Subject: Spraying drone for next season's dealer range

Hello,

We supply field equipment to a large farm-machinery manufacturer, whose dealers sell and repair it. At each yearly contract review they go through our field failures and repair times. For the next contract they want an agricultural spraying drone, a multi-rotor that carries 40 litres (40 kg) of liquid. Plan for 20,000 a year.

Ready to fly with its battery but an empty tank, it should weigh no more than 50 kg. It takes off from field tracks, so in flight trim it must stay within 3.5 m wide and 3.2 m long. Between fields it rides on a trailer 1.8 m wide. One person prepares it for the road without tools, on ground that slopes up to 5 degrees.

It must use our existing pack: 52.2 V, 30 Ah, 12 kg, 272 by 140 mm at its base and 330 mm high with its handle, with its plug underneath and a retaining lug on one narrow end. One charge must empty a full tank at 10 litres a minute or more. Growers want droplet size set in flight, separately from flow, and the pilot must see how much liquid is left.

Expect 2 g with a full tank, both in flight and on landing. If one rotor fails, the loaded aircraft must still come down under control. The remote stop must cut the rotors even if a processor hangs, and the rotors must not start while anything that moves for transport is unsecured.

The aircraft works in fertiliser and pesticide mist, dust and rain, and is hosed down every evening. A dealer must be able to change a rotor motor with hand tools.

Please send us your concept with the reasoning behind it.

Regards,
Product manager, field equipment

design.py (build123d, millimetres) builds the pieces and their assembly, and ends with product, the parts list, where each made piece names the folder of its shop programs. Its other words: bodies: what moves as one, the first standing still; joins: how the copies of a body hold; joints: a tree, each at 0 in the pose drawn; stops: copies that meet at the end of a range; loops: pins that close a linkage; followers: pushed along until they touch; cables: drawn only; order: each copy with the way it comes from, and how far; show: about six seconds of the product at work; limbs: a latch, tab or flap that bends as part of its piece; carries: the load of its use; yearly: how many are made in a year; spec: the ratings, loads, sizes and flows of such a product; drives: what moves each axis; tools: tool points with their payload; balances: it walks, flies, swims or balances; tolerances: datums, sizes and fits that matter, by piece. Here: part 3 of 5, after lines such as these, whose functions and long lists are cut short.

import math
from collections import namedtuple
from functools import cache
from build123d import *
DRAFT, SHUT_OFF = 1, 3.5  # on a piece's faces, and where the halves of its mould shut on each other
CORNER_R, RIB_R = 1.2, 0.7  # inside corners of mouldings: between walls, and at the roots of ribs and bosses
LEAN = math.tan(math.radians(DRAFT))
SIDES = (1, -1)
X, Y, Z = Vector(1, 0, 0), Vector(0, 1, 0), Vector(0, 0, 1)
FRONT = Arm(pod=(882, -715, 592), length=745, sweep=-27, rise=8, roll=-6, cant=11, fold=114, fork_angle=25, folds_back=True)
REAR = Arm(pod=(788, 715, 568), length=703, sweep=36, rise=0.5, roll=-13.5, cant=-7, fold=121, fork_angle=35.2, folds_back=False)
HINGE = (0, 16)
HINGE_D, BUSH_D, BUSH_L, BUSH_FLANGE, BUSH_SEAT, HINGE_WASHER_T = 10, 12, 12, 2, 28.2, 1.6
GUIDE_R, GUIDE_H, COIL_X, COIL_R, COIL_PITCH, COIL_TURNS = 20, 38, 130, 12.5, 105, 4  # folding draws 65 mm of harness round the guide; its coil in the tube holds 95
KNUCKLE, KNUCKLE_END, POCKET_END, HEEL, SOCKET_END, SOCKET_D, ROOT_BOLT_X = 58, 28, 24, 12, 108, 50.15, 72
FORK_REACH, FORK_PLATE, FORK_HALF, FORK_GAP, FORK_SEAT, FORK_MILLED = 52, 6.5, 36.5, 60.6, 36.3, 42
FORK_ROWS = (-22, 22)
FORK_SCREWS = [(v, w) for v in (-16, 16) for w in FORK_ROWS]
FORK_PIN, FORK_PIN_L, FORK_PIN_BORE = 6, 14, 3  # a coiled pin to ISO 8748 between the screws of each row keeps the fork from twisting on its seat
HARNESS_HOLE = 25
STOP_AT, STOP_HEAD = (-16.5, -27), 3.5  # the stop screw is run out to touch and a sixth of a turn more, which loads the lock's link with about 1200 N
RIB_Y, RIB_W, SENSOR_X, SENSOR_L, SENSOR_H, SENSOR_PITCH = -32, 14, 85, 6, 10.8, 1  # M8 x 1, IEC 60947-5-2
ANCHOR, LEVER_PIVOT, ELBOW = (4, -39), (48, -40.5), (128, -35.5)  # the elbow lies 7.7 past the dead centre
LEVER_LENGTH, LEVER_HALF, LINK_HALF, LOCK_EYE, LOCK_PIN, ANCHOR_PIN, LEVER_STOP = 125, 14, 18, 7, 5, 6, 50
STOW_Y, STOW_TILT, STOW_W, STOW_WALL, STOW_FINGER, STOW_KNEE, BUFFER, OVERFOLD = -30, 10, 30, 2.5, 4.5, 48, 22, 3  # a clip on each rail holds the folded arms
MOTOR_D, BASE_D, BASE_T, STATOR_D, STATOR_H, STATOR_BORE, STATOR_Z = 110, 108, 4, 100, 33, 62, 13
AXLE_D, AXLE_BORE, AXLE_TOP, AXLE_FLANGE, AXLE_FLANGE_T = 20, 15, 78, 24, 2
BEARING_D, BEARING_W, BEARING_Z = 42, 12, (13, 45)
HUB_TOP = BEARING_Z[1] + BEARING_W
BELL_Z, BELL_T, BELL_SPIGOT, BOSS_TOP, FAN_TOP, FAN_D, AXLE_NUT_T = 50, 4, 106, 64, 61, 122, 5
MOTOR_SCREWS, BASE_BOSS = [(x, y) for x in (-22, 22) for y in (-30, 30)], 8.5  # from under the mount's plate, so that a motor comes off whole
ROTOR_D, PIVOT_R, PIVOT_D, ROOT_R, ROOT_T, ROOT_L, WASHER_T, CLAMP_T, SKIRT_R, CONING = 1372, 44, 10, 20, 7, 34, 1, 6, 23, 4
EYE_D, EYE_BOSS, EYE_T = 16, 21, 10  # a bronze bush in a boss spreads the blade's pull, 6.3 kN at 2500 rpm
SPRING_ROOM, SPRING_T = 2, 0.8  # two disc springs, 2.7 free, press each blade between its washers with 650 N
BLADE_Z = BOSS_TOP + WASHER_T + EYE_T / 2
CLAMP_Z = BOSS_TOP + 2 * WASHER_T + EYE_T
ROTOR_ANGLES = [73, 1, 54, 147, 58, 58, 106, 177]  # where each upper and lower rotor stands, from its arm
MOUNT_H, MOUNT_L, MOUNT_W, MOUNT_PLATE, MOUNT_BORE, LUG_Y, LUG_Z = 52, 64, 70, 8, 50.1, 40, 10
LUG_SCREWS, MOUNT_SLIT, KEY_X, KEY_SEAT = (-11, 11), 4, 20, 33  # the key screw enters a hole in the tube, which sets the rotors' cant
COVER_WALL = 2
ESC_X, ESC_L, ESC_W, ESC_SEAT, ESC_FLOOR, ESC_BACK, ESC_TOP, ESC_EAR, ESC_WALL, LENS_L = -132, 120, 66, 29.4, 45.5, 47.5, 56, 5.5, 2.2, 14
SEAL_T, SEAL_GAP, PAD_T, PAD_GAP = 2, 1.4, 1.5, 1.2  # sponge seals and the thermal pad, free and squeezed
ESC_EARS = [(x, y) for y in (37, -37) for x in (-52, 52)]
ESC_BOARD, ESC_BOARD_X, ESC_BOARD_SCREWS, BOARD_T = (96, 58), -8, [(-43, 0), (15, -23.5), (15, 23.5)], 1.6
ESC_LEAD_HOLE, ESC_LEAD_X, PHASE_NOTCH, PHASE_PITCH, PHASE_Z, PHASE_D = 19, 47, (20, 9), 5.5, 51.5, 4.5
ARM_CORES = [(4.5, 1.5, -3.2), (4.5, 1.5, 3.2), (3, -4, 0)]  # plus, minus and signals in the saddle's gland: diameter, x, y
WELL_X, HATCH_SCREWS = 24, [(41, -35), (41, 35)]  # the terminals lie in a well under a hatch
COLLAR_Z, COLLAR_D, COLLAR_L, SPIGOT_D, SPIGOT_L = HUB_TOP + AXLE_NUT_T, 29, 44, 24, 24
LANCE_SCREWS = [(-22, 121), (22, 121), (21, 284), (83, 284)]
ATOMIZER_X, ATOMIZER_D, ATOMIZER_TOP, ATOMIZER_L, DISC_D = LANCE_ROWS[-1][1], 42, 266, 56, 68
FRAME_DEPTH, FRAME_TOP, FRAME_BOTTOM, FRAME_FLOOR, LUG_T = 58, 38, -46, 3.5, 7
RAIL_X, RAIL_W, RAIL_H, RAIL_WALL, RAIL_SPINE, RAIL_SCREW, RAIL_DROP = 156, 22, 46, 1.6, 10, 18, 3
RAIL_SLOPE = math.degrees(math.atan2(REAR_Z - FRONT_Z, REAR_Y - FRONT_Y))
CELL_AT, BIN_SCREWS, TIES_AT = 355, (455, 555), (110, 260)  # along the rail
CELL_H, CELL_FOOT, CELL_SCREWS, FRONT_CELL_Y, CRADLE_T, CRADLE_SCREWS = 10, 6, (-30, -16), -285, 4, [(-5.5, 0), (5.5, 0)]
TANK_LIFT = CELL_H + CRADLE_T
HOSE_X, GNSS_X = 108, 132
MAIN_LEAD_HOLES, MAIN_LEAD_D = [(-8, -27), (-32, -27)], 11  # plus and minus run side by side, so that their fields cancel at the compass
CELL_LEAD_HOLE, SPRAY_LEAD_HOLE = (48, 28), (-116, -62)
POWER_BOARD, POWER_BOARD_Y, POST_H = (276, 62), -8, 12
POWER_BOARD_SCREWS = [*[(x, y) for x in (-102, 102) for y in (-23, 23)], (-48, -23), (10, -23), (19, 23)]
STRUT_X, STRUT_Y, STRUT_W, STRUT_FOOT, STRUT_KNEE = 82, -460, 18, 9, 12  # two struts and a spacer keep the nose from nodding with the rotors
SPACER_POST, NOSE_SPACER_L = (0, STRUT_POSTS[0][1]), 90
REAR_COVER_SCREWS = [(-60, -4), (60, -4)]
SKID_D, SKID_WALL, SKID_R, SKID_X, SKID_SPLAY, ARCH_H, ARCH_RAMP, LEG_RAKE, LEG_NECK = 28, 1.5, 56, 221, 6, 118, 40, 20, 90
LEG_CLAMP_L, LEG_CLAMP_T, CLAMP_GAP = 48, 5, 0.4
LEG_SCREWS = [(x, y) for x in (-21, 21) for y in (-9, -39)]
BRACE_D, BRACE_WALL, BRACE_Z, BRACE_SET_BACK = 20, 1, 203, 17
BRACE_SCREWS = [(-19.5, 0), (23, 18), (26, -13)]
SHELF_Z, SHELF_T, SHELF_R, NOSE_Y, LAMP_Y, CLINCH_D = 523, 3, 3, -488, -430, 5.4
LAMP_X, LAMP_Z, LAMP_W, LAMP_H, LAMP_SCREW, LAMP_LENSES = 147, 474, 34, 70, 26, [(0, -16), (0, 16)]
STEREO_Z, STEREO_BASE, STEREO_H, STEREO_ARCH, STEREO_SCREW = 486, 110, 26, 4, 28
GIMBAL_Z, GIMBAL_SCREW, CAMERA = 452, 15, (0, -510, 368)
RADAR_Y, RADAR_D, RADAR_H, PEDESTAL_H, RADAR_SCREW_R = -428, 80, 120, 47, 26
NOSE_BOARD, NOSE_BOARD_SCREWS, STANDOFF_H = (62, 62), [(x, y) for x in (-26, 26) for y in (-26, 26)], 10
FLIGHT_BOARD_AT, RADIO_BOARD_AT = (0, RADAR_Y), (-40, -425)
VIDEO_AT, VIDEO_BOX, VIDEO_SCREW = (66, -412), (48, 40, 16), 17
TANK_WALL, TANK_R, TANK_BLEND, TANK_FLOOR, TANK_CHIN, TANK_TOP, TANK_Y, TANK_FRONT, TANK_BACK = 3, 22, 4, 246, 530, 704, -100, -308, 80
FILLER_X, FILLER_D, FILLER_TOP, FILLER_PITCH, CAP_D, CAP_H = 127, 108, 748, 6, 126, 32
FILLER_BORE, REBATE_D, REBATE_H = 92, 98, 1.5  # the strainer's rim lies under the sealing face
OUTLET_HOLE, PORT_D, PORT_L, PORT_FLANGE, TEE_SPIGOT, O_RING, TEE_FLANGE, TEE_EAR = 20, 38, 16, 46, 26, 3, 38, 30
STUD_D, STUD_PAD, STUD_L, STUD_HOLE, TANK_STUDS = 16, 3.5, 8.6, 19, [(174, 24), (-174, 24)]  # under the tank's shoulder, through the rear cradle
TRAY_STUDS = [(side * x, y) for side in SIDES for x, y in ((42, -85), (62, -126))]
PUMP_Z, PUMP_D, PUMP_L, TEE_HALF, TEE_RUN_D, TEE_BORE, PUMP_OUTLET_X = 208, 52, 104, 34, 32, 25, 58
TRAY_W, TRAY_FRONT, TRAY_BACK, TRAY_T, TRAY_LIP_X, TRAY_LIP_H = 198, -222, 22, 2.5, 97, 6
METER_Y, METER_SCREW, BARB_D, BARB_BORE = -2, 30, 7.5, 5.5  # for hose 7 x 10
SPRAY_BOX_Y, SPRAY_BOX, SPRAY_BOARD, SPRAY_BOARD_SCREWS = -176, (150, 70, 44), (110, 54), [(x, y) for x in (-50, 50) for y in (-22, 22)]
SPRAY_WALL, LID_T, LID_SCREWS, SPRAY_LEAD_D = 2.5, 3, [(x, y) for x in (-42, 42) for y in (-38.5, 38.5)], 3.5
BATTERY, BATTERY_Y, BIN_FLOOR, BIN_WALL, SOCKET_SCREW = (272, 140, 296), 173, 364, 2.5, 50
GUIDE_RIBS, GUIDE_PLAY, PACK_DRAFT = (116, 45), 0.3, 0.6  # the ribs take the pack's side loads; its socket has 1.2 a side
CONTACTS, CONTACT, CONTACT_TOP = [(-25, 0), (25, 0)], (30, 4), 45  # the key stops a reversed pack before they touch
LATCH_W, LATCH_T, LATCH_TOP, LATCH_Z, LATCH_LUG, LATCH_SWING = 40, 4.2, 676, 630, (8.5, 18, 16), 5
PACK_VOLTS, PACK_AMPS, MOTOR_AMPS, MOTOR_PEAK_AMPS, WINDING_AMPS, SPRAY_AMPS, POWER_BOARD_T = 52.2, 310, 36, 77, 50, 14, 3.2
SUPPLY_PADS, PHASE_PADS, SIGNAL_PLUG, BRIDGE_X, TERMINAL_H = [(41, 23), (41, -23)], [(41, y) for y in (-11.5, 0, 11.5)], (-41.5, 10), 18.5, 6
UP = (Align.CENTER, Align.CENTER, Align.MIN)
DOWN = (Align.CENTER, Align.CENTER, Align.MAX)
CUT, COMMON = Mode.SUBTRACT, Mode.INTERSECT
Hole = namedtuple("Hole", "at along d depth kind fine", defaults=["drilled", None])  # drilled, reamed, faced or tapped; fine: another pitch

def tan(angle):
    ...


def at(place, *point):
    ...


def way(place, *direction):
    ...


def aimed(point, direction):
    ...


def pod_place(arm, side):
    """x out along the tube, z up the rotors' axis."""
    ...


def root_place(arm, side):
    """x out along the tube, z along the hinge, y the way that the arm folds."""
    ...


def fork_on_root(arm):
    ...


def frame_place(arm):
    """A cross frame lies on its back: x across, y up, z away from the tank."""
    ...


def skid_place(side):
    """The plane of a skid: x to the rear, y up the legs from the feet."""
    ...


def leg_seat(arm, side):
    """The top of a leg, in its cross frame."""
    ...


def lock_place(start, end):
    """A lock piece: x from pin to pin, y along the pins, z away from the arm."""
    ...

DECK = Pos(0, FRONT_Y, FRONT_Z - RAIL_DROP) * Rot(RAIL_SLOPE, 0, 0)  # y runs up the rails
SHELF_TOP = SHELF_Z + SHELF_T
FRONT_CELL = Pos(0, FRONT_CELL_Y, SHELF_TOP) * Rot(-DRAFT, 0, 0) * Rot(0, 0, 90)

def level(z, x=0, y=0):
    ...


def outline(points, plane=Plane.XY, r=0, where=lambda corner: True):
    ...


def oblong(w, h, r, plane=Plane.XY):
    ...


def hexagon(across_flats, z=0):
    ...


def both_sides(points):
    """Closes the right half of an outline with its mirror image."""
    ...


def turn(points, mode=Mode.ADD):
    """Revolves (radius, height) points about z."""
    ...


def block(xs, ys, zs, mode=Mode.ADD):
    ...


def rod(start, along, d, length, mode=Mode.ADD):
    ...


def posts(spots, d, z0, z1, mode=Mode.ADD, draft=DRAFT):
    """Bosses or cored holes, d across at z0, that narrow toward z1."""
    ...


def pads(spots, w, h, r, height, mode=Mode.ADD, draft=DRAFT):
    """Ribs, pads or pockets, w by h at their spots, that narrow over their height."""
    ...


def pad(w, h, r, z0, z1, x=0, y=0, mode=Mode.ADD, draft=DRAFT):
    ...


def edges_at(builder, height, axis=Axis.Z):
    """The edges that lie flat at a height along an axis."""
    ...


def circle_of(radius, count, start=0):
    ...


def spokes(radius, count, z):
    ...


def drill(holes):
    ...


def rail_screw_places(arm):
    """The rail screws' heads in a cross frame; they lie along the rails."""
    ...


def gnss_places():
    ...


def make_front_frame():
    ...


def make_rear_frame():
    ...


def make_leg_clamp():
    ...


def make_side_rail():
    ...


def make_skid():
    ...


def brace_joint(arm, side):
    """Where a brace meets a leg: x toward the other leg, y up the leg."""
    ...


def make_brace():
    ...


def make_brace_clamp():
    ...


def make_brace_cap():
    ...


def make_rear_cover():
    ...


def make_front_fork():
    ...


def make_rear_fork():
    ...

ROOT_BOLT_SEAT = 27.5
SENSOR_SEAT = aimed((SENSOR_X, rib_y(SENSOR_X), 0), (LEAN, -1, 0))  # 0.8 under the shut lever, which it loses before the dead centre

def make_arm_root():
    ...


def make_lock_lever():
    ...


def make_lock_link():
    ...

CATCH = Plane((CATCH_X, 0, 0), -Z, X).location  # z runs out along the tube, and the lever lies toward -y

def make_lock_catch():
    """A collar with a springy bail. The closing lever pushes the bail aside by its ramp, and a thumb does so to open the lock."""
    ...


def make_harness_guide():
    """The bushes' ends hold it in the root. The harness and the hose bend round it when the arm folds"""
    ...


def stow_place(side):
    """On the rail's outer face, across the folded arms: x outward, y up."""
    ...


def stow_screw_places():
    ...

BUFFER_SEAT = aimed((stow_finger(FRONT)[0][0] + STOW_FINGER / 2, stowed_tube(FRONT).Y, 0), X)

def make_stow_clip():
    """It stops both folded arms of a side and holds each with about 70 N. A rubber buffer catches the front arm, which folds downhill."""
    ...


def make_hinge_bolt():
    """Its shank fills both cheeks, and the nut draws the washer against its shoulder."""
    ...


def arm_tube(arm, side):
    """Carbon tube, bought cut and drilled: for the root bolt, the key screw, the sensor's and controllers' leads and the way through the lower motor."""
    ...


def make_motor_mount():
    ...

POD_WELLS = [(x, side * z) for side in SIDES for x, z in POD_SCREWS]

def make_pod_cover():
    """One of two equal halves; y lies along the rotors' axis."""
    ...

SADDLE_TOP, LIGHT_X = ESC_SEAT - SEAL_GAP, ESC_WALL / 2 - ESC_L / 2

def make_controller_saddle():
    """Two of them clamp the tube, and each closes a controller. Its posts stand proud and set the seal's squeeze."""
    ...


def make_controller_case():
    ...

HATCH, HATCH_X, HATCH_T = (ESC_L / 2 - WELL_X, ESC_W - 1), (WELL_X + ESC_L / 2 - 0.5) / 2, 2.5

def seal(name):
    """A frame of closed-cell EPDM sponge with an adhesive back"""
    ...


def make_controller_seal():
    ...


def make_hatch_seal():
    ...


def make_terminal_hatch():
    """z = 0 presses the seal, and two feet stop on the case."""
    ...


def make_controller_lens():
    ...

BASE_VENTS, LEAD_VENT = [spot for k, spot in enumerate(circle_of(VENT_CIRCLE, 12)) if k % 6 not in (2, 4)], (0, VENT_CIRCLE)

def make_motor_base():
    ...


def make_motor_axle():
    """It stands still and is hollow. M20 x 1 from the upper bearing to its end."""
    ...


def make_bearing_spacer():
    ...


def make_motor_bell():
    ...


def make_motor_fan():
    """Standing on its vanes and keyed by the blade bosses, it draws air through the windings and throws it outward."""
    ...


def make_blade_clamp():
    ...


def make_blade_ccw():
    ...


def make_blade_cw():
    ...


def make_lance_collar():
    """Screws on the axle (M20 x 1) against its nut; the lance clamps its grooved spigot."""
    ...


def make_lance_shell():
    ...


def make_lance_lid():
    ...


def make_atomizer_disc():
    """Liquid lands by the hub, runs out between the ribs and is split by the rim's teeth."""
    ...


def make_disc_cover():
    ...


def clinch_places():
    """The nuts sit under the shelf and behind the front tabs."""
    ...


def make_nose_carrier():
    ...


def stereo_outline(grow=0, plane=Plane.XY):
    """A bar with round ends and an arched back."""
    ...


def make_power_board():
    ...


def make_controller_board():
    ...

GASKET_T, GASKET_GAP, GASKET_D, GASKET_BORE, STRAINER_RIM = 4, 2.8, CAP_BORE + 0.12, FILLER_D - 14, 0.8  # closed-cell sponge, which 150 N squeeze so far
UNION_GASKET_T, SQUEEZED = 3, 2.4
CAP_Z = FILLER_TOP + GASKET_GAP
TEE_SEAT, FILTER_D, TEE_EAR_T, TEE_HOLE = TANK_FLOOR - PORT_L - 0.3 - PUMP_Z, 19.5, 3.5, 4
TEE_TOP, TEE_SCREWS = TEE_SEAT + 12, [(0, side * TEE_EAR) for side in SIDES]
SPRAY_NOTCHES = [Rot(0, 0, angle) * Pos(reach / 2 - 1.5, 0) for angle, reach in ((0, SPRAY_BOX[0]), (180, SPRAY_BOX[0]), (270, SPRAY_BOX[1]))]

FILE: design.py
def make_pump_tray():
    """z = 0 lies against the tank's floor, on four studs. The box at its front holds the spray board."""
    length, middle = TRAY_BACK - TRAY_FRONT, (TRAY_BACK + TRAY_FRONT) / 2
    (w, h, deep), short = SPRAY_BOX, -10
    board_posts, lid_posts = ([(x, SPRAY_BOX_Y + y) for x, y in spots] for spots in (SPRAY_BOARD_SCREWS, LID_SCREWS))
    meter_posts, tee_posts, drop = [(side * METER_SCREW, METER_Y) for side in SIDES], [(x, TANK_Y + y) for x, y in TEE_SCREWS], PUMP_Z - TANK_FLOOR
    with BuildPart() as tray:
        pad(TRAY_W, length, 14, 0, -9, 0, middle)
        pad(TRAY_W - 5, length - 5, 11.5, -9, -TRAY_T, 0, middle, CUT)
        pad(w, h, 8, -1, -deep, 0, SPRAY_BOX_Y, draft=0.6)
        pad(w - 2 * SPRAY_WALL, h - 2 * SPRAY_WALL, 5.5, -deep, -TRAY_T, 0, SPRAY_BOX_Y, CUT, draft=0.6)
        fillet(edges_at(tray, -TRAY_T), CORNER_R)
        with BuildPart():
            posts(board_posts + meter_posts, 7.2, -1, short, draft=0.6)
            posts(tee_posts, 8.4, -1, drop + TEE_SEAT, draft=0.6)
            posts(TRAY_STUDS, 26, -1, -CRADLE_T)
            pads([(side * PUMP_OUTLET_X, TANK_Y - 1, -1) for side in SIDES], 3, 20, 0.8, drop + PUMP_D / 2 - 2)  # a saddle on each pump
        fillet(tray.edges(Select.NEW), RIB_R)
        pads([(x, SPRAY_BOX_Y + math.copysign(h / 2, y), -1) for x, y in LID_SCREWS], 5, 4, 0, 1 - deep, draft=0.6)
        pads([Pos(0, SPRAY_BOX_Y, -deep) * notch for notch in SPRAY_NOTCHES], 8, PHASE_NOTCH[0], 0, PHASE_NOTCH[1], CUT, draft=3)
        posts(lid_posts, 7.4, -1, -deep - SEAL_GAP, draft=0.6)
        for spots, pilot, end in ((board_posts + meter_posts, 2.4, short), (lid_posts, 2.4, -deep - SEAL_GAP), (tee_posts, 2.9, drop + TEE_SEAT)):
            posts(spots, pilot, end, min(end + 15, -1.2), CUT, draft=0.5)
        posts(lid_posts, 4.4, 0, 16 - deep, CUT, draft=0.6)
        posts([(0, TANK_Y)], PORT_FLANGE + 3, 0, -TRAY_T, CUT)
        posts(TRAY_STUDS, STUD_HOLE, 0, -CRADLE_T, CUT)
        rod((-80, TANK_Y, drop), X, PUMP_D, 160, CUT)
        pads([(side * TRAY_LIP_X, TANK_Y - 30, 0) for side in SIDES], 3, 90, 0, TRAY_LIP_H, draft=3)
        fillet(edges_at(tray, 0).filter_by(Axis.Y).filter_by_position(Axis.X, -TRAY_LIP_X, TRAY_LIP_X), CORNER_R)
    return tray.part


def make_spray_lid():
    """z = 0 presses the seal and stops on the tray's posts."""
    w, h, deep = SPRAY_BOX
    with BuildPart() as lid:
        pad(w, h, 8, 0, -LID_T, draft=10)
        posts(LID_SCREWS, 11, 0, -LID_T, draft=10)
        posts(LID_SCREWS, 3.4, 0, -LID_T, CUT)
    return lid.part


def make_spray_seal():
    return seal("Spray seal")


BIN_PLANE = Plane(DECK * Pos(0, 0, RAIL_H / 2))
BIN_RIM = BIN_PLANE.offset(3.5)


def rim_z(y):
    return BIN_RIM.origin.Z + (y - BIN_RIM.origin.Y) * tan(RAIL_SLOPE)


LATCH_ROOT = Vector(BATTERY[0] / 2 + 1 + (rim_z(BATTERY_Y) - BIN_FLOOR) * LEAN, BATTERY_Y, rim_z(BATTERY_Y))


def guide_rib(place):
    """Its crest follows the pack's moulded case, from the floor to a lead-in under the rim. place: on the pack's side, with x outward."""
    height = rim_z(place.position.Y) - BIN_FLOOR - 2
    rows = ((0, GUIDE_PLAY, 2.8), (height - 12, GUIDE_PLAY + (height - 12) * tan(PACK_DRAFT), 1), (height, 1.2 + height * LEAN, 0.85))  # height, crest, half width
    with BuildPart() as rib:
        loft([outline([(crest, -w), (2 + z * LEAN, -w), (2 + z * LEAN, w), (crest, w)], Plane(place).offset(z)) for z, crest, w in rows], ruled=True)
    return rib.part


def latch_window(reach):
    _, wide, high = LATCH_LUG
    with BuildPart() as window:
        loft([oblong(wide + 2 + 2 * x * LEAN, high + 2 + 2 * x * LEAN, 0, Plane((LATCH_ROOT.X + x, BATTERY_Y, LATCH_Z - high / 2), Y, X)) for x in (-1, reach)], ruled=True)
    return window.part


def make_battery_bin():
    """It hangs by its rim on the rails. The pack's lug snaps into the springy latch on its left, which a thumb pushes aside with 30 N."""
    w, h, top = BATTERY[0] + 2, BATTERY[1] + 2, 620
    with BuildPart() as bin_:
        pad(w + 2 * BIN_WALL, h + 2 * BIN_WALL, 12, BIN_FLOOR - BIN_WALL, top, 0, BATTERY_Y, draft=-DRAFT)
        with BuildPart():
            pad(2 * RAIL_X + RAIL_W, h + 18, 6, top, 540, 0, BATTERY_Y)
            split(bisect_by=BIN_PLANE)
        split(bisect_by=BIN_RIM, keep=Keep.BOTTOM)
        fillet(bin_.faces().filter_by(BIN_PLANE).sort_by(Axis.Z)[0].inner_wires()[0].edges(), CORNER_R)
        pad(w, h, 12 - BIN_WALL, BIN_FLOOR, top, 0, BATTERY_Y, CUT, draft=-DRAFT)
        fillet(edges_at(bin_, BIN_FLOOR), CORNER_R)
        with BuildPart():
            pad(LATCH_T, LATCH_W, 0, LATCH_ROOT.Z - 8, LATCH_TOP, LATCH_ROOT.X + LATCH_T / 2, BATTERY_Y, draft=0.55)
            split(bisect_by=BIN_RIM.offset(-1))
            add(latch_window(2 * LATCH_T), mode=CUT)
        fillet(bin_.edges().filter_by(lambda edge: edge.length > LATCH_W / 2).sort_by_distance(LATCH_ROOT + X * LATCH_T)[0], CORNER_R)
        for sx in SIDES:
            for sy in SIDES:
                add(guide_rib(Pos(sx * GUIDE_RIBS[0], BATTERY_Y + sy * BATTERY[1] / 2, BIN_FLOOR) * Rot(0, 0, 90 * sy)))
                add(guide_rib(Pos(sx * BATTERY[0] / 2, BATTERY_Y + sy * GUIDE_RIBS[1], BIN_FLOOR) * Rot(0, 0, 90 - 90 * sx)))
        posts([(side * 110, BATTERY_Y) for side in SIDES], 10, BIN_FLOOR, BIN_FLOOR - BIN_WALL, CUT)  # drains
        pad(81, 31, 3, BIN_FLOOR, BIN_FLOOR - BIN_WALL, 0, BATTERY_Y, CUT)
        posts([(side * SOCKET_SCREW, BATTERY_Y) for side in SIDES], 4.6, BIN_FLOOR, BIN_FLOOR - BIN_WALL, CUT)
        for screw in bin_screw_places():
            posts([(screw.position.X, screw.position.Y + 0.2)], 6.2, screw.position.Z + 2, screw.position.Z - 6, CUT)
    return bin_.part


def bin_screw_places():
    return [DECK * Pos(side * RAIL_X, y, RAIL_H / 2 + 3.5) for side in SIDES for y in BIN_SCREWS]


# ---------------------------------------------------------------- Standard parts

def ring(outside, bore, height):
    with BuildPart() as part:
        Cylinder(outside / 2, height, align=UP)
        Cylinder(bore / 2, height, align=UP, mode=CUT)
    return part.part


def shank(d, length):
    return [(0, -length), (0.38 * d, -length), (d / 2, 0.12 * d - length), (d / 2, 0)]


def cap_screw(d, length):
    head, key = {3: (5.5, 2.5), 4: (7, 3), 5: (8.5, 4), 6: (10, 5)}[d]
    with BuildPart() as screw:
        turn([*shank(d, length), (head / 2, 0), (head / 2, 0.9 * d), (0.45 * head, d), (0, d)])
        extrude(hexagon(key, d), -0.55 * d, mode=CUT)
    return screw.part


def button_screw(d, length):
    with BuildPart() as screw:
        turn([*shank(d, length), (0.95 * d, 0), (0.95 * d, 0.08 * d), (0.86 * d, 0.22 * d), (0.42 * d, 0.55 * d), (0, 0.55 * d)])
        extrude(hexagon({3: 2, 4: 2.5, 5: 3}[d], 0.55 * d), -0.33 * d, mode=CUT)
    return screw.part


def tapping_screw(d, length):
    with BuildPart() as screw:
        turn([(0, -length), (0.1 * d, -length), (d / 2, 0.8 * d - length), (d / 2, 0), (0.95 * d, 0), (0.95 * d, 0.48 * d), (0.62 * d, 0.83 * d), (0, 0.83 * d)])
        with Locations((0, 0, 0.83 * d)), PolarLocations(0, 2, angular_range=180):
            Box(d, 0.2 * d, 0.45 * d, align=DOWN, mode=CUT)
    return screw.part


def lock_nut(d):
    flats, height, top = {5: (8, 4.7, 6.2), 8: (13, 6.8, 9.2)}[d]
    with BuildPart() as nut:
        extrude(hexagon(flats), height)
        turn([(0, height), (0.47 * flats, height), (0.4 * flats, top), (0, top)])
        Cylinder(d / 2, top, align=UP, mode=CUT)
    return nut.part


def dowel(d, length):
    with BuildPart() as pin:
        Cylinder(d / 2, length, align=UP)
        chamfer(pin.edges().filter_by(GeomType.CIRCLE), d / 10)
    return pin.part


def coiled_pin(d, length, bore):
    with BuildPart() as pin:
        add(dowel(d, length))
        Cylinder(bore / 2, length, align=UP, mode=CUT)
    return pin.part


SHOULDER_L = CLAMP_Z + CLAMP_T + SPRING_ROOM - BOSS_TOP


def make_blade_bolt():
    with BuildPart() as bolt:
        turn([(0, -SHOULDER_L - 11), (3.2, -SHOULDER_L - 11), (4, -SHOULDER_L - 10.2), (4, -SHOULDER_L), (PIVOT_D / 2 - 0.01, -SHOULDER_L), (PIVOT_D / 2 - 0.01, 0), (8, 0), (8, 6.3), (7.3, 7), (0, 7)])
        extrude(hexagon(5, 7), -4, mode=CUT)
    return bolt.part


def make_blade_bush():
    with BuildPart() as bush:
        Cylinder(EYE_D / 2, EYE_T - 0.2)
        Cylinder(PIVOT_D / 2 + 0.02, EYE_T, mode=CUT)
        chamfer(bush.edges().filter_by(GeomType.CIRCLE), 0.4)
    return bush.part


def make_blade_spring():
    """Two cones, rim to rim, at their fitted height."""
    bore, rise = PIVOT_D / 2 + 0.1, SPRING_ROOM / 2 - SPRING_T
    with BuildPart() as springs:
        turn([(bore, 0), (10, rise), (10, SPRING_ROOM - rise), (bore, SPRING_ROOM), (bore, SPRING_ROOM - SPRING_T), (9.5, SPRING_ROOM / 2), (bore, SPRING_T)])
    return springs.part


def make_axle_nut():
    with BuildPart() as nut:
        extrude(hexagon(26, 1), AXLE_NUT_T - 1)
        Cylinder(12.8, 1, align=UP)
        Cylinder(AXLE_D / 2, AXLE_NUT_T, align=UP, mode=CUT)
    return nut.part


def make_axle_plug():
    with BuildPart() as plug:
        turn([(6, -8), (AXLE_BORE / 2 - 0.5, -8), (AXLE_BORE / 2 + 0.02, -7), (AXLE_BORE / 2 + 0.02, 0), (10, 0), (9, 2), (0, 2.5), (0, 0), (6, 0)])
    return plug.part


def grommet(hole, bore, wall):
    with BuildPart() as part:
        turn([(bore / 2, -wall), (hole / 2 + 0.05, -wall), (hole / 2 + 0.05, 0), (hole / 2 + 2, 0), (hole / 2 + 1.4, 1.5), (bore / 2, 1.5)])
    return part.part


def notch_plug(d=0):
    """It slides into a notch of a case, with a lip on each side of the wall, and grips three leads of the diameter given."""
    wide, high = PHASE_NOTCH
    with BuildPart() as part:
        pad(4.6, wide + 0.2, 0, 0, high + 0.1, draft=3)
        for x in (-1.9, 1.9):
            block((x - 0.5, x + 0.5), (-wide / 2 - 1, wide / 2 + 1), (0, high + 1))
        if d:
            drill([Hole((-4, y, ESC_TOP - PHASE_Z), X, d, 8) for y in (-PHASE_PITCH, 0, PHASE_PITCH)])
    return part.part


def make_saddle_gland():
    """The saddle's collar squeezes it by 0.6 all round, which closes it on the leads."""
    with BuildPart() as gland:
        posts([(0, 0)], ESC_LEAD_HOLE - 2, 0, -7)
        drill([Hole((x, y, 0), -Z, d, 7) for d, x, y in ARM_CORES])
    return gland.part


def make_stow_buffer():
    r, neck = BUFFER / 2, STOW_FINGER
    with BuildPart() as buffer:
        turn([(0, -neck - 2), (2.5, -neck - 2), (3.6, -neck), (3.05, -neck), (3.05, 0), (r, 0), (r - 1, BUFFER - 3), (r - 4, BUFFER + 0.3), (0, BUFFER + 0.3)])
    return buffer.part


def make_leg_plug():
    r = SKID_D / 2 - SKID_WALL + 0.04
    with BuildPart() as plug:
        turn([(0, 0), (r, 0), (r, -11), (r - 0.8, -12), (r - 1.8, -12), (r - 1.8, -2), (0, -2)])
    return plug.part


def cable_tie(under=()):
    """Round a rail, the load cell's lead on top and what runs under it."""
    x, z = RAIL_W / 2, RAIL_H / 2
    half = [*[(u, v - z) for u, v in under], (x, -z), (x, z), (1, z + 3)]
    with BuildPart() as tie:
        with BuildSketch(Plane.XZ):
            inside = Polygon(*both_sides(half), align=None)
            offset(amount=1.2)
            add(inside, mode=CUT)
        extrude(amount=2.4, both=True)
        block((-3.5, 3.5), (-4, 4), (half[0][1] - 5.4, half[0][1] - 0.4))
    return tie.part


def make_outlet_port():
    """z = 0 is spun onto the tank. The O-ring lies in its mouth, round the tee's spigot."""
    r, bore, groove = PORT_D / 2, TEE_SPIGOT / 2 + 0.15, TEE_SPIGOT / 2 + 0.75 * O_RING
    with BuildPart() as port:
        turn([(OUTLET_HOLE / 2, 0), (PORT_FLANGE / 2, 0), (PORT_FLANGE / 2, -3), (r, -4), (r, -PORT_L), (groove + 0.5, -PORT_L), (groove, 0.8 - PORT_L), (groove, 3.7 - PORT_L),
              (bore, 3.7 - PORT_L), (bore, -3), (OUTLET_HOLE / 2, -3)])
    return port.part


def make_outlet_ring():
    with BuildPart() as o_ring:
        Torus((TEE_SPIGOT + O_RING) / 2, O_RING / 2)
    return o_ring.part


def make_tank_stud():
    """z = 0 is spun onto the tank."""
    with BuildPart() as stud:
        turn([*shank(6, STUD_L)[:3], (3, -STUD_PAD), (STUD_D / 2 - 1, -STUD_PAD), (STUD_D / 2, 1 - STUD_PAD), (STUD_D / 2, 0), (0, 0)])
    return stud.part


def make_tank_nut():
    with BuildPart() as nut:
        add(ring(24, 6, 5))
        drill([Hole((x, y, 0), Z, 1.6, 5) for x, y in circle_of(12.3, 24)])
    return nut.part


def make_stop_screw():
    with BuildPart() as screw:
        turn([*shank(5, 12), (0, 0)])
        extrude(hexagon(8), STOP_HEAD)
    return screw.part

def make_cradle_screw():
    with BuildPart() as screw:
        turn([*shank(4, 10)[:3], (2, -2.48), (4.48, 0), (0, 0)])
        extrude(hexagon(2.5), -1.8, mode=CUT)
    return screw.part


def make_clinch_nut():
    with BuildPart() as nut:
        turn([(2, -0.9), (CLINCH_D / 2, -0.9), (CLINCH_D / 2, 0), (3.95, 0), (3.95, 2), (2, 2)])
    return nut.part


def make_nose_spacer():
    with BuildPart() as spacer:
        turn([*shank(4, 8), (0, 0)])
        extrude(hexagon(7), NOSE_SPACER_L)
        drill([Hole(Z * NOSE_SPACER_L, -Z, 4, 10)])
    return spacer.part


def make_hinge_bush():
    r, bore = BUSH_D / 2 + 0.02, HINGE_D / 2
    with BuildPart() as bush:
        turn([(bore, 0.3 - BUSH_L), (bore + 0.3, -BUSH_L), (r - 0.3, -BUSH_L), (r, 0.6 - BUSH_L), (r, 0), (9, 0), (9, BUSH_FLANGE - 0.8), (8.2, BUSH_FLANGE),
              (bore + 0.5, BUSH_FLANGE), (bore, BUSH_FLANGE - 0.5)])
    return bush.part


# ---------------------------------------------------------------- Bought units

def make_stator():
    r, top = STATOR_D / 2, STATOR_Z + STATOR_H
    with BuildPart() as stator:
        turn([(STATOR_BORE / 2, STATOR_Z), (36, STATOR_Z), (37, STATOR_Z - 3.5), (r - 3, STATOR_Z - 3.5), (r - 2, STATOR_Z), (r, STATOR_Z),
              (r, top), (r - 2, top), (r - 3, top + 3), (37, top + 3), (36, top), (STATOR_BORE / 2, top)])
        with PolarLocations(r - 6, 36, 5):
            Box(14.5, 1.2, 60, align=UP, mode=CUT)
    return stator.part


def make_magnet_ring():
    r, gap, steel = MOTOR_D / 2, STATOR_D / 2 + 0.5, BELL_SPIGOT / 2
    with BuildPart() as rotor:
        turn([(steel, STATOR_Z - 2), (r, STATOR_Z - 2), (r, BELL_Z), (steel, BELL_Z), (steel, STATOR_Z + STATOR_H), (gap, STATOR_Z + STATOR_H), (gap, STATOR_Z), (steel, STATOR_Z)])
    return rotor.part


def make_thermal_pad():
    """It lies behind the transistors, between two of the board's screws."""
    with BuildPart() as sheet:
        extrude(oblong(30, 36, 2), PAD_T)
    return sheet.part


def make_arm_sensor():
    with BuildPart() as sensor:
        Cylinder(4, SENSOR_L, align=DOWN)
        extrude(hexagon(10), 3)
        Cylinder(3.5, SENSOR_H, align=UP)
    return sensor.part


def make_stub_antenna():
    with BuildPart() as antenna:
        turn([(AXLE_D / 2, 0), (13.5, 0), (13.5, 30), (11, 40), (7.5, 146), (5, 150), (0, 150), (0, 19), (AXLE_D / 2, 19)])
    return antenna.part


def make_gnss_antenna():
    with BuildPart() as antenna:
        turn([(0, -8), (6, -8), (6, 0), (23, 0), (23, 12), (19, 18), (17, 58), (13, 63), (0, 64)])
    return antenna.part


def make_atomizer_motor():
    """z runs down from its top. The anti-drip valve and its barb stand on top; the liquid leaves beside the shaft."""
    r = ATOMIZER_D / 2
    with BuildPart() as motor:
        turn([(0, 0), (r, 0), (r, 8.5), (r - 1.5, 8.5), (r - 1.5, 11.5), (r, 11.5), (r, 47), (29, 47), (31, 52), (31, ATOMIZER_L - 1), (12, ATOMIZER_L - 1), (12, ATOMIZER_L),
              (4.05, ATOMIZER_L), (4.05, 20), (0, 20)])
        rod((-8.5, 0, 0), -Z, 16, 8)
        rod((-8.5, 0, 0), -Z, BARB_D, 14)
        rod((-8.5, 0, -14), Z, BARB_BORE, ATOMIZER_L + 14, CUT)
    return motor.part


DISC_SEAT = ATOMIZER_L + 0.5


def make_atomizer_shaft():
    with BuildPart() as shaft:
        turn([(0, 20), (4, 20), (4, DISC_SEAT), (2.5, DISC_SEAT), (2.5, DISC_SEAT + 15), (2, DISC_SEAT + 15.5), (0, DISC_SEAT + 15.5)])
        block((2, 4), (-3, 3), (DISC_SEAT, DISC_SEAT + 16), CUT)
    return shaft.part


def make_pump():
    """z runs out from the tee: union collar, volute with its outlet, can and finned motor."""
    r, outlet = PUMP_D / 2, PUMP_OUTLET_X - TEE_HALF
    fins = [point for z in range(56, 90, 6) for point in ((r - 4, z), (r - 1, z), (r - 1, z + 3), (r - 4, z + 3))]
    with BuildPart() as pump:
        turn([(TEE_RUN_D / 2, -9), (19.5, -9), (19.5, 8), (17, 8), (17, 12), (r, 15), (r, 44), (r - 4, 46), *fins, (r - 4, PUMP_L - 3), (r - 7, PUMP_L), (0, PUMP_L), (0, SQUEEZED), (TEE_RUN_D / 2, SQUEEZED)])
        rod((0, 0, outlet), X, 20, 38)
        rod((0, 0, outlet), X, 11, 48)
        block((-29, -15), (-9, 9), (78, 98))  # the cover over its plug
        turn([(0, 0), (11, 0), (11, 18), (21, 18), (21, 32), (4.05, 32), (4.05, 60), (0, 60)], CUT)
        rod((0, 0, outlet), X, 8, 48, CUT)
    return pump.part


def make_pump_impeller():
    with BuildPart() as impeller:
        turn([(0, 21), (4, 21), (4, 29), (19, 29), (19, 31), (4, 31), (4, 60), (0, 60)])
        with Locations((0, 0, 21)), PolarLocations(12.5, 6):
            Box(12, 1.5, 8, align=UP)
    return impeller.part


def make_flow_meter():
    """Two channels: in from the pumps, out at the ends. z = 0 is the face that is screwed to the tray."""
    low = PUMP_Z - (TANK_FLOOR - 10)
    with BuildPart() as meter:
        extrude(oblong(84, 30, 4), -2.5)
        extrude(oblong(44, 30, 4), low - 8)
        for side in SIDES:
            extrude(oblong(32, 30, 4, level(0, side * (PUMP_OUTLET_X - 3))), low - 12)
            for inlet, outlet, mode in ((11, BARB_D, Mode.ADD), (8, BARB_BORE, CUT)):
                rod((side * PUMP_OUTLET_X, -4, low), Y, inlet, 30, mode)
                rod((side * (PUMP_OUTLET_X - 4), 0, low), X * side, outlet, 28, mode)
        drill([Hole((side * METER_SCREW, 0, 0), -Z, 3.2, 3) for side in SIDES])
    return meter.part


def make_filler_strainer():
    r, rim = FILLER_BORE / 2 - 0.5, REBATE_D / 2 - 0.5
    with BuildPart() as strainer:
        turn([(rim, STRAINER_RIM), (rim, 0), (r, 0), (r - 8, -90), (0, -90), (0, -89), (r - 9, -89), (r - 1.5, STRAINER_RIM)])
        drill([Hole((x, y, -91), Z, 14, 3) for x, y in circle_of(24, 8)])  # windows under the mesh
    return strainer.part


def make_outlet_filter():
    """A ribbed cap with a drain tap, and a mesh sleeve that reaches into the tee's spigot. Unscrewed by hand from the drained tank, it brings the dirt out."""
    r, top = FILTER_D / 2 - 0.05, TEE_HALF + TEE_SEAT
    with BuildPart() as filter_:
        turn([(0, -SQUEEZED - 3), (18.5, -SQUEEZED - 3), (19, 9), (TEE_RUN_D / 2, 9), (TEE_RUN_D / 2, -SQUEEZED), (r, -SQUEEZED), (r, top - 1), (r - 1, top), (r - 1.5, top),
              (r - 1.5, -SQUEEZED), (0, -SQUEEZED)])
        pads(spokes(19.5, 12, 8), 3, 2.4, 0, -12)
        with Locations((0, 0, 6)), PolarLocations(r, 6):
            Box(8, 6.5, TEE_HALF + 4, align=UP, mode=CUT)  # windows under the mesh
        rod((0, 0, -SQUEEZED - 2), -Z, 20, 22)  # the tap, drawn shut, with its barb and handle
        rod((0, 0, -SQUEEZED - 20), -Z, 13, 22)
        rod((0, 0, -19), Y, 7, 22)
        block((-11, 11), (21, 24), (-23, -15))
        rod((0, 0, 0), -Z, 10, 10, CUT)
        rod((0, 0, -50), Z, 10, 26, CUT)
    return filter_.part


def make_vent_valve():
    with BuildPart() as vent:
        turn([(1.5, -8), (6, -8), (6, 0), (8, 0), (8, 6), (6, 8), (1.5, 8)])
        extrude(hexagon(17), 3)
        Cylinder(1.5, 20, mode=CUT)
    return vent.part


def make_load_cell():
    """A bending beam: its foot is screwed down, and its free end, over the origin, is tapped for a cradle."""
    with BuildPart() as cell:
        block((-10, 10), (-38, -9), (0, CELL_FOOT))
        block((-10, 10), (-9.5, 10), (2, CELL_H))
        drill([Hole((0, y, 0), Z, 5.4, CELL_FOOT) for y in CELL_SCREWS] + [Hole((x, y, 0), Z, 4, CELL_H) for x, y in CRADLE_SCREWS])
    return cell.part


def make_battery():
    w, d, h = BATTERY
    with BuildPart() as battery:
        pad(w, d, 12, 0, h, draft=-PACK_DRAFT)
        chamfer(battery.edges().group_by(Axis.Z)[-1], 8)
        chamfer(battery.edges().group_by(Axis.Z)[0], 2)
        extrude(outline(both_sides([(80, h), (62, h + 34)]), Plane.XZ, 8, lambda corner: corner.Y > h), 12, both=True)
        extrude(outline(both_sides([(60, h), (50, h + 22)]), Plane.XZ), 12, both=True, mode=CUT)
        with Locations((0, 0, 40)), GridLocations(24, d, 9, 2):
            Box(10, 6, h - 70, align=UP, mode=CUT)  # cooling channels
        rod((100, 30, h), Z, 18, 2)  # power button
        reach, wide, high = LATCH_LUG
        extrude(outline([(0, 0), (0, -high), (reach, -2), (reach, 0)], Plane((w / 2, 0, LATCH_Z - BIN_FLOOR), X, -Y)), wide / 2, both=True)
        extrude(oblong(124, 40, 4), 25, mode=CUT)
        block((24.5, 35.5), (0, 25.5), (0, 25), CUT)  # for the socket's key
        with Locations(CONTACTS):
            Box(CONTACT[0] + 2.4, CONTACT[1] + 0.1, CONTACT_TOP + 1, align=UP, mode=CUT)  # sprung jaws
    return battery.part


def make_battery_socket():
    with BuildPart() as socket:
        extrude(oblong(121.6, 37.6, 4), 24)
        chamfer(socket.edges().group_by(Axis.Z)[-1], 2)
        block((26, 34), (0, 24), (0, 22))  # key
        with Locations(CONTACTS):
            Box(*CONTACT, CONTACT_TOP, align=UP)  # floating blades
        chamfer(socket.edges().group_by(Axis.Z)[-1], 1.4)
        extrude(oblong(80, 30, 3), -20)
        drill([Hole((side * SOCKET_SCREW, 0, 0), Z, 4, 10) for side in SIDES])
    return socket.part


def make_front_radar():
    with BuildPart() as radar:
        Cone(RADAR_D / 2, RADAR_D / 2 - 1.5, RADAR_H, align=UP)
        fillet(radar.edges().sort_by(Axis.Z)[-1], 7)
        drill([Hole((x, y, 0), Z, 4, 10) for x, y in circle_of(RADAR_SCREW_R, 3, 90)])
    return radar.part


def make_rear_radar():
    """It comes with a slit spring clip, which the brace spreads to its own size."""
    with BuildPart() as radar:
        block((-48, 48), (-6, 40), (16, 76))
        fillet(radar.edges(), 9)
        block((-20, 20), (-4, 12), (0, 26))
        rod((-20, 0, 0), X, BRACE_D + 7, 40)
        rod((-20, 0, 0), X, BRACE_D, 40, CUT)
        block((-20, 20), (-1, 1), (-BRACE_D, 0), CUT)
    return radar.part


def make_video_link():
    """z = 0 lies against the shelf, which cools it."""
    w, d, h = VIDEO_BOX
    with BuildPart() as link:
        extrude(oblong(w, d, 3), -h)
        drill([Hole((side * VIDEO_SCREW, 0, 0), -Z, 3, 8) for side in SIDES])
    return link.part


def make_stereo_camera():
    with BuildPart() as bar:
        extrude(stereo_outline(), 9)
        for x in (-STEREO_BASE / 2, STEREO_BASE / 2):
            rod((x, 0, 9), Z, 23, 3.5)
            rod((x, 0, 9), Z, 20, 5)
            posts([(x, 0)], 16, 14, 11, CUT, draft=45)
            posts([(x, 0)], 8, 11, 12, draft=60)
        drill([Hole((side * STEREO_SCREW, 0, 0), Z, 4.4, 9) for side in SIDES])
        drill([Hole((x, y, 9), -Z, 3, 0.8) for x, y in ((-39, -1), (39, -1), (-8, 9), (-8, -8))])  # its own sunk screws
    return bar.part


def make_lamp():
    with BuildPart() as lamp:
        extrude(oblong(LAMP_W, LAMP_H, 9), 18)
        chamfer(lamp.edges().group_by(Axis.Z)[-1], 2.5)
        pad(LAMP_W - 7, LAMP_H - 8, 5.5, 18, 16, mode=CUT, draft=20)
        posts(LAMP_LENSES, 23, 16, 17, draft=20)
        drill([Hole((x, y, 18), -Z, 20, 4) for x, y in LAMP_LENSES] + [Hole((0, side * LAMP_SCREW, 0), Z, 3, 8) for side in SIDES])
    return lamp.part


def make_lamp_lens():
    with BuildPart() as lens:
        turn([(0, 0), (10, 0), (10, 3), (7, 5), (0, 6)])
    return lens.part


def make_gimbal():
    """A tapered neck and a hood, with the tilt motor under the thick cheek's cover. The origin is on the tilt axis."""
    back, top = NOSE_Y - CAMERA[1], GIMBAL_Z - CAMERA[2]
    neck = [(38, 20, 26, back - 14), (54, 26, top - 12, back - 15.5), (50, 18, top + 18, back - 11.5)]  # width, depth, z, y
    cheek = outline([(-20, -20), (20, -20), (20, 31), (-14, 31), (-20, 14)], Plane.YZ.offset(-42), 9)
    seam = cheek - offset(cheek, -0.6)
    with BuildPart() as gimbal:
        loft([oblong(w, d, 4, level(z, 0, y)) for w, d, z, y in neck], ruled=True)
        block((-30, 30), (back - 12.8, back - 12), (26, top + 19), CUT)  # the seam between the neck's halves
        loft([oblong(w - 1.2, d - 1.2, 3.4, level(z - 0.6, 0, y)) for w, d, z, y in neck], ruled=True)
        extrude(oblong(44, 20, 4, Plane((0, back, top), X, -Y)), 6)
        extrude(cheek, 66)
        chamfer(gimbal.faces().sort_by(Axis.X)[0].edges(), 2.5)
        extrude(Pos(8, 0) * seam, 0.8, X, mode=CUT)
        block((-18, 18), (-30, 30), (-30, 26), CUT)
        rod((-30, 0, 0), X, 8.1, 52, CUT)
        for z in (2, 20):
            rod((24, 14, z), X, 3.8, 1)  # screw heads
        drill([hole for side in SIDES for hole in (Hole((side * GIMBAL_SCREW, back, top), -Y, 4.4, 30), Hole((side * GIMBAL_SCREW, back - 9, top), -Y, 8.5, 30))])
    return gimbal.part


def make_camera():
    with BuildPart() as camera:
        extrude(oblong(32, 30, 6, Plane.XZ.offset(-15)), 35)
        rod((-30, 0, 0), X, 8, 51.9)
        extrude(oblong(28, 26, 4, Plane.XZ.offset(19)), 1, mode=CUT)  # the window lies in a square bezel
        with Locations(aimed((0, -20, 0), Y)):
            Cone(11, 6, 3, align=UP, mode=CUT)
    return camera.part


# ---------------------------------------------------------------- Where things stand

ARMS = [(FRONT, 1), (FRONT, -1), (REAR, 1), (REAR, -1)]
ARM_NAMES = ["front left", "front right", "rear left", "rear right"]
ROTOR_NAMES = [f"{arm} {deck}" for arm in ARM_NAMES for deck in ("upper", "lower")]
SIDE_NAMES = ["left", "right"]
OVER = Rot(180, 0, 0)
FRONT_FRAME, REAR_FRAME = frame_place(FRONT), frame_place(REAR)
ROOTS = [root_place(*arm) for arm in ARMS]
FORKS = [root * fork_on_root(arm) for root, (arm, side) in zip(ROOTS, ARMS)]
UPRIGHT = [Location() if way(root, Z).Z > 0 else OVER for root in ROOTS]
HINGES = [root * Pos(*HINGE) * upright for root, upright in zip(ROOTS, UPRIGHT)]
ROOT_BOLTS = [root * Pos(ROOT_BOLT_X, 0) * upright for root, upright in zip(ROOTS, UPRIGHT)]
BUSHES = [hinge * turn_over * Pos(0, 0, BUSH_SEAT) for hinge in HINGES for turn_over in (Location(), OVER)]
STOW_CLIPS = [stow_place(side) for side in SIDES]
PODS = [pod_place(*arm) for arm in ARMS]
POD_HALVES = [pod * Rot(-90 * side, 0, 0) for pod in PODS for side in SIDES]
CONTROLLERS = [half * Pos(ESC_X, 0) for half in POD_HALVES]
ESC_BOARDS = [controller * Pos(ESC_BOARD_X, 0, ESC_FLOOR - PAD_GAP) * OVER for controller in CONTROLLERS]
MOTORS = [pod * turn_over * Pos(0, 0, MOUNT_H) for pod in PODS for turn_over in (Location(), OVER)]
ROTORS = [motor * Rot(0, 0, SIDES[m % 2] * ROTOR_ANGLES[m]) for m, motor in enumerate(MOTORS)]
SENSES = [-1, 1, 1, -1, 1, -1, -1, 1]  # seen from above, 1 is anticlockwise
PIVOTS = [rotor * Rot(0, 0, angle) * Pos(PIVOT_R, 0) for rotor in ROTORS for angle in (0, 180)]
BLADES = [pivot * Pos(0, 0, BLADE_Z) * Rot(180 * (b // 2 % 2), 0, 0) for b, pivot in enumerate(PIVOTS)]
LEG_CLAMPS = [frame_place(arm) * leg_seat(arm, side if arm is FRONT else -side) * Rot(0, 180, 0) for arm, side in ARMS]
BRACE_JOINTS = [brace_joint(*arm) for arm in ARMS]
BRACES = [Pos(0, socket.Y, socket.Z) for socket in (at(joint * Rot(0, 0, SKID_SPLAY), 27, 0) for joint in BRACE_JOINTS[::2])]


def lance_place(motor, side):
    down = way(motor, Z)
    normal = (X * -side).cross(down).normalized()
    return Plane(motor.position, down.cross(normal), normal).location


def ahead(x, y, z):
    return Plane((x, y, z), X, -Y).location


LANCES = [lance_place(MOTORS[m], side) for m, side in zip((5, 7), SIDES)]
ATOMIZERS = [lance * Pos(ATOMIZER_X, ATOMIZER_TOP) * Rot(-90, 0, 0) for lance in LANCES]
DISCS = [atomizer * Pos(0, 0, DISC_SEAT + 8) * OVER for atomizer in ATOMIZERS]
CELLS = [*[DECK * Pos(side * RAIL_X, CELL_AT, RAIL_H / 2) for side in SIDES], FRONT_CELL]
LAMPS = [ahead(side * LAMP_X, LAMP_Y, LAMP_Z) for side in SIDES]
PEDESTAL = Pos(0, RADAR_Y, SHELF_TOP)
POWER = FRONT_FRAME * Pos(0, POWER_BOARD_Y, POST_H)
FLIGHT = Pos(*FLIGHT_BOARD_AT, SHELF_Z + STANDOFF_H)
RADIO = Pos(*RADIO_BOARD_AT, SHELF_TOP - STANDOFF_H) * OVER
SPRAY = Pos(0, SPRAY_BOX_Y, TANK_FLOOR - 10) * OVER
SPRAY_LID = Pos(0, SPRAY_BOX_Y, TANK_FLOOR - SPRAY_BOX[2] - SEAL_GAP)
METER = Pos(0, METER_Y, TANK_FLOOR - 10) * Rot(0, 0, 180)
PUMPS = [Plane((side * TEE_HALF, TANK_Y, PUMP_Z), Y, X * side).location for side in SIDES]
TEE = Pos(0, TANK_Y, PUMP_Z)
STUDS = [Pos(x, y, TANK_FLOOR) for x, y in TRAY_STUDS] + [DECK * Pos(x, CELL_AT + y, RAIL_H / 2 + TANK_LIFT) for x, y in TANK_STUDS]
STRUTS = [Pos(side * STRUT_X, 0) for side in SIDES]
VIDEO = Pos(*VIDEO_AT, SHELF_Z)
CAP = Pos(FILLER_X, TANK_Y, CAP_Z)
BAY = Pos(0, BATTERY_Y, BIN_FLOOR)


def spread(places, spots, z=0):
    """The same pattern of spots on each of the places."""
    return [place * Pos(x, y, z) for place in places for x, y in spots]


def copies(piece, places, offset=Location()):
    return [place * offset * piece for place in places]


if __name__ == "__main__":
    assembly = Compound(children=[
        FRONT_FRAME * make_front_frame(),  # Front frame-1
        REAR_FRAME * make_rear_frame(),  # Rear frame-1
        *copies(make_side_rail(), [DECK * Pos(side * RAIL_X, 0) for side in SIDES]),  # Side rail
        *copies(cap_screw(6, 35), [frame_place(arm) * head for arm in (FRONT, REAR) for head in rail_screw_places(arm)]),  # Rail screw
        *copies(cable_tie([(9, -12.6), (13.4, -8)]), [DECK * Pos(-RAIL_X, y) for y in TIES_AT]),  # Cable tie
        *copies(cable_tie(), [DECK * Pos(RAIL_X, y) for y in TIES_AT]),  # Short cable tie
        *copies(make_skid(), [skid_place(side) for side in SIDES]),  # Skid
        *copies(make_leg_plug(), LEG_CLAMPS, Rot(-90, 0, 0)),  # Leg plug
        *copies(make_leg_clamp(), LEG_CLAMPS),  # Leg clamp
        *copies(cap_screw(4, 12), spread(LEG_CLAMPS, LEG_SCREWS, LEG_CLAMP_T)),  # Leg screw
        *copies(make_brace(), BRACES),  # Brace
        *copies(make_brace_clamp(), BRACE_JOINTS),  # Brace clamp
        *copies(make_brace_cap(), BRACE_JOINTS),  # Brace cap
        *copies(tapping_screw(3.5, 16), spread(BRACE_JOINTS, BRACE_SCREWS, -5), OVER),  # Brace screw
        REAR_FRAME * make_rear_cover(),  # Rear cover-1
        *copies(button_screw(4, 10), spread([REAR_FRAME], REAR_COVER_SCREWS, POST_H + COVER_WALL)),  # Rear cover screw
        *copies(make_gnss_antenna(), [REAR_FRAME * stud for stud in gnss_places()]),  # Satellite antenna
        BRACES[1] * make_rear_radar(),  # Rear radar-1
        *copies(grommet(20, MAIN_LEAD_D, FRAME_FLOOR), spread([FRONT_FRAME], MAIN_LEAD_HOLES), OVER),  # Main grommet
        *copies(grommet(8, 5.8, FRAME_FLOOR), spread([FRONT_FRAME], both_sides([CELL_LEAD_HOLE])), OVER),  # Cell grommet
        FRONT_FRAME * Pos(*SPRAY_LEAD_HOLE) * OVER * grommet(14, 10.5, 2.5),  # Sprayer grommet-1
        *copies(grommet(20, 18, 5), [REAR_FRAME * aimed((side * HOSE_X, FRAME_BOTTOM + 0.4, 30), -Y) for side in SIDES]),  # Hose grommet
        *copies(ring(20.1, 18.5, FRAME_FLOOR), spread([FRONT_FRAME, REAR_FRAME], both_sides([(RAIL_X, -RAIL_DROP)]))),  # Rail grommet
        *copies(grommet(HARNESS_HOLE, 22.5, 13.3), FORKS, aimed((FORK_PLATE, 0, 0), X)),  # Arm grommet

        *copies(make_front_fork(), FORKS[:2]),  # Front fork
        *copies(make_rear_fork(), FORKS[2:]),  # Rear fork
        *copies(cap_screw(6, 14), [fork * aimed((FORK_PLATE, v, w), X) for fork in FORKS for v, w in FORK_SCREWS]),  # Fork screw
        *copies(coiled_pin(FORK_PIN, FORK_PIN_L, FORK_PIN_BORE), [fork * aimed((FORK_PLATE, 0, w), -X) for fork in FORKS for w in FORK_ROWS]),  # Fork pin
        *copies(make_arm_sensor(), ROOTS, SENSOR_SEAT),  # Arm sensor
        *copies(make_stop_screw(), ROOTS, aimed((STOP_AT[0] + STOP_HEAD, STOP_AT[1], 0), -X)),  # Stop screw
        *copies(make_arm_root(), ROOTS),  # Arm root
        *copies(make_hinge_bush(), BUSHES),  # Hinge bush
        *copies(make_harness_guide(), ROOTS, Pos(*HINGE, -GUIDE_H / 2)),  # Harness guide
        *copies(make_hinge_bolt(), HINGES, Pos(0, 0, FORK_SEAT)),  # Hinge bolt
        *copies(ring(16, 8.4, HINGE_WASHER_T), HINGES, OVER * Pos(0, 0, FORK_SEAT)),  # Hinge washer
        *copies(lock_nut(8), HINGES, OVER * Pos(0, 0, FORK_SEAT + HINGE_WASHER_T)),  # Hinge nut
        *copies(make_lock_lever(), ROOTS, lock_place(LEVER_PIVOT, ELBOW)),  # Lock lever
        *copies(make_lock_link(), ROOTS, lock_place(ANCHOR, ELBOW)),  # Lock link
        *copies(make_lock_catch(), ROOTS, CATCH),  # Lock catch
        *copies(make_stow_clip(), STOW_CLIPS),  # Stow clip
        *copies(make_stow_buffer(), STOW_CLIPS, BUFFER_SEAT),  # Stow buffer
        *copies(button_screw(5, 20), [clip * head for clip in STOW_CLIPS for head in stow_screw_places()]),  # Stow screw
        *copies(dowel(ANCHOR_PIN, 70), ROOTS, Pos(*ANCHOR, -35)),  # Anchor pin
        *copies(dowel(LOCK_PIN, 2 * LEVER_HALF), ROOTS, Pos(*LEVER_PIVOT, -LEVER_HALF)),  # Lever pin
        *copies(dowel(LOCK_PIN, 2 * LINK_HALF), ROOTS, Pos(*ELBOW, -LINK_HALF)),  # Elbow pin
        PODS[0] * arm_tube(FRONT, 1),  # Front left tube-1
        PODS[1] * arm_tube(FRONT, -1),  # Front right tube-1
        PODS[2] * arm_tube(REAR, 1),  # Rear left tube-1
        PODS[3] * arm_tube(REAR, -1),  # Rear right tube-1
        *copies(cap_screw(5, 65), ROOT_BOLTS, Pos(0, 0, ROOT_BOLT_SEAT)),  # Root bolt
        *copies(lock_nut(5), ROOT_BOLTS, OVER * Pos(0, 0, ROOT_BOLT_SEAT)),  # Root nut

        *copies(make_motor_mount(), PODS),  # Motor mount
        *copies(cap_screw(5, 20), spread(PODS, [(x, LUG_Y) for x in LUG_SCREWS], LUG_Z)),  # Mount screw
        *copies(cap_screw(5, 12), PODS, aimed((KEY_X, -KEY_SEAT, 0), -Y)),  # Mount key screw
        *copies(ring(AXLE_FLANGE + 0.1, 21, 26), MOTORS[1::2], Pos(0, 0, -AXLE_FLANGE_T) * OVER),  # Mount grommet
        *copies(make_pod_cover(), POD_HALVES),  # Pod cover
        *copies(tapping_screw(2.9, 13), spread(POD_HALVES, POD_WELLS[:2], 3)),  # Pod screw
        *copies(make_controller_saddle(), CONTROLLERS),  # Controller saddle
        *copies(make_controller_case(), CONTROLLERS),  # Controller case
        *copies(make_controller_lens(), CONTROLLERS, Pos(-(ESC_L + LENS_L) / 2 - 1.5, 0, SADDLE_TOP)),  # Controller lens
        *copies(notch_plug(PHASE_D), CONTROLLERS, Pos(-LIGHT_X - 0.6, 0, ESC_TOP) * OVER),  # Lead grommet
        *copies(notch_plug(), CONTROLLERS, Pos(LIGHT_X + 0.1, 0, ESC_SEAT)),  # Light plug
        *copies(make_saddle_gland(), CONTROLLERS, Pos(ESC_LEAD_X, 0, SADDLE_TOP)),  # Saddle gland
        *copies(make_controller_seal(), CONTROLLERS, Pos(0, 0, SADDLE_TOP)),  # Controller seal
        *copies(make_terminal_hatch(), CONTROLLERS, Pos(HATCH_X, 0, ESC_TOP + SEAL_GAP)),  # Terminal hatch
        *copies(make_hatch_seal(), CONTROLLERS, Pos(HATCH_X, 0, ESC_TOP + SEAL_GAP - SEAL_T)),  # Hatch seal
        *copies(button_screw(3, 10), spread(CONTROLLERS, HATCH_SCREWS, ESC_TOP + SEAL_GAP + HATCH_T)),  # Hatch screw
        *copies(make_thermal_pad(), ESC_BOARDS, Pos(BRIDGE_X, 0, -PAD_GAP)),  # Thermal pad
        *copies(make_controller_board(), ESC_BOARDS),  # Controller board
        *copies(button_screw(3, 6), spread(ESC_BOARDS, ESC_BOARD_SCREWS, BOARD_T)),  # Controller board screw
        *copies(cap_screw(4, 70), spread(CONTROLLERS, ESC_EARS[:2], ESC_SEAT + ESC_EAR)),  # Controller screw

        *copies(make_motor_base(), MOTORS),  # Motor base
        *copies(ring(13.9, 10, BASE_T - 1), spread(MOTORS, [LEAD_VENT])),  # Motor grommet
        *copies(make_motor_axle(), MOTORS),  # Motor axle
        *copies(make_stator(), MOTORS),  # Stator
        *copies(cap_screw(5, 16), spread(MOTORS, MOTOR_SCREWS, -MOUNT_PLATE), OVER),  # Motor screw
        *copies(ring(27, AXLE_D, BEARING_W), [motor * Pos(0, 0, z) for motor in MOTORS for z in BEARING_Z]),  # Bearing inner ring
        *copies(ring(BEARING_D, 27.4, BEARING_W), [motor * Pos(0, 0, z) for motor in MOTORS for z in BEARING_Z]),  # Bearing outer ring
        *copies(make_bearing_spacer(), MOTORS, Pos(0, 0, BEARING_Z[0] + BEARING_W)),  # Bearing spacer
        *copies(make_axle_nut(), MOTORS, Pos(0, 0, HUB_TOP)),  # Axle nut
        *copies(make_axle_plug(), MOTORS[::2], Pos(0, 0, AXLE_TOP)),  # Axle plug
        *copies(make_motor_bell(), ROTORS),  # Motor bell
        *copies(make_magnet_ring(), ROTORS),  # Magnet ring
        *copies(make_motor_fan(), ROTORS),  # Motor fan
        *copies(make_blade_clamp(), ROTORS),  # Blade clamp
        *copies(ring(25, PIVOT_D + 0.2, WASHER_T), [pivot * Pos(0, 0, z) for pivot in PIVOTS for z in (BOSS_TOP, CLAMP_Z - WASHER_T)]),  # Blade washer
        *copies(make_blade_bush(), BLADES),  # Blade bush
        *copies(make_blade_spring(), PIVOTS, Pos(0, 0, CLAMP_Z + CLAMP_T)),  # Blade spring
        *copies(make_blade_bolt(), PIVOTS, Pos(0, 0, BOSS_TOP + SHOULDER_L)),  # Blade bolt
        *copies(make_blade_ccw(), [blade for b, blade in enumerate(BLADES) if SENSES[b // 2] > 0]),  # Blade CCW
        *copies(make_blade_cw(), [blade for b, blade in enumerate(BLADES) if SENSES[b // 2] < 0]),  # Blade CW

        *copies(make_stub_antenna(), MOTORS[1:4:2], Pos(0, 0, COLLAR_Z)),  # Stub antenna
        *copies(make_lance_collar(), MOTORS[5::2], Pos(0, 0, COLLAR_Z)),  # Lance collar
        *copies(make_lance_shell(), LANCES),  # Lance shell
        *copies(make_lance_lid(), LANCES),  # Lance lid
        *copies(tapping_screw(2.9, 13), spread(LANCES, LANCE_SCREWS, -4), OVER),  # Lance screw
        *copies(make_atomizer_motor(), ATOMIZERS),  # Atomizer motor
        *copies(make_atomizer_shaft(), ATOMIZERS),  # Atomizer shaft
        *copies(make_atomizer_disc(), DISCS),  # Atomizer disc
        *copies(make_disc_cover(), DISCS, Pos(0, 0, 4.5)),  # Disc cover
        *copies(lock_nut(5), DISCS, OVER),  # Disc nut

        POWER * make_power_board(),  # Power board-1

        *copies(button_screw(3, 8), spread([POWER], POWER_BOARD_SCREWS, POWER_BOARD_T)),  # Power board screw
        Location() * make_nose_carrier(),  # Nose carrier-1
        *copies(make_clinch_nut(), clinch_places()),  # Clinch nut
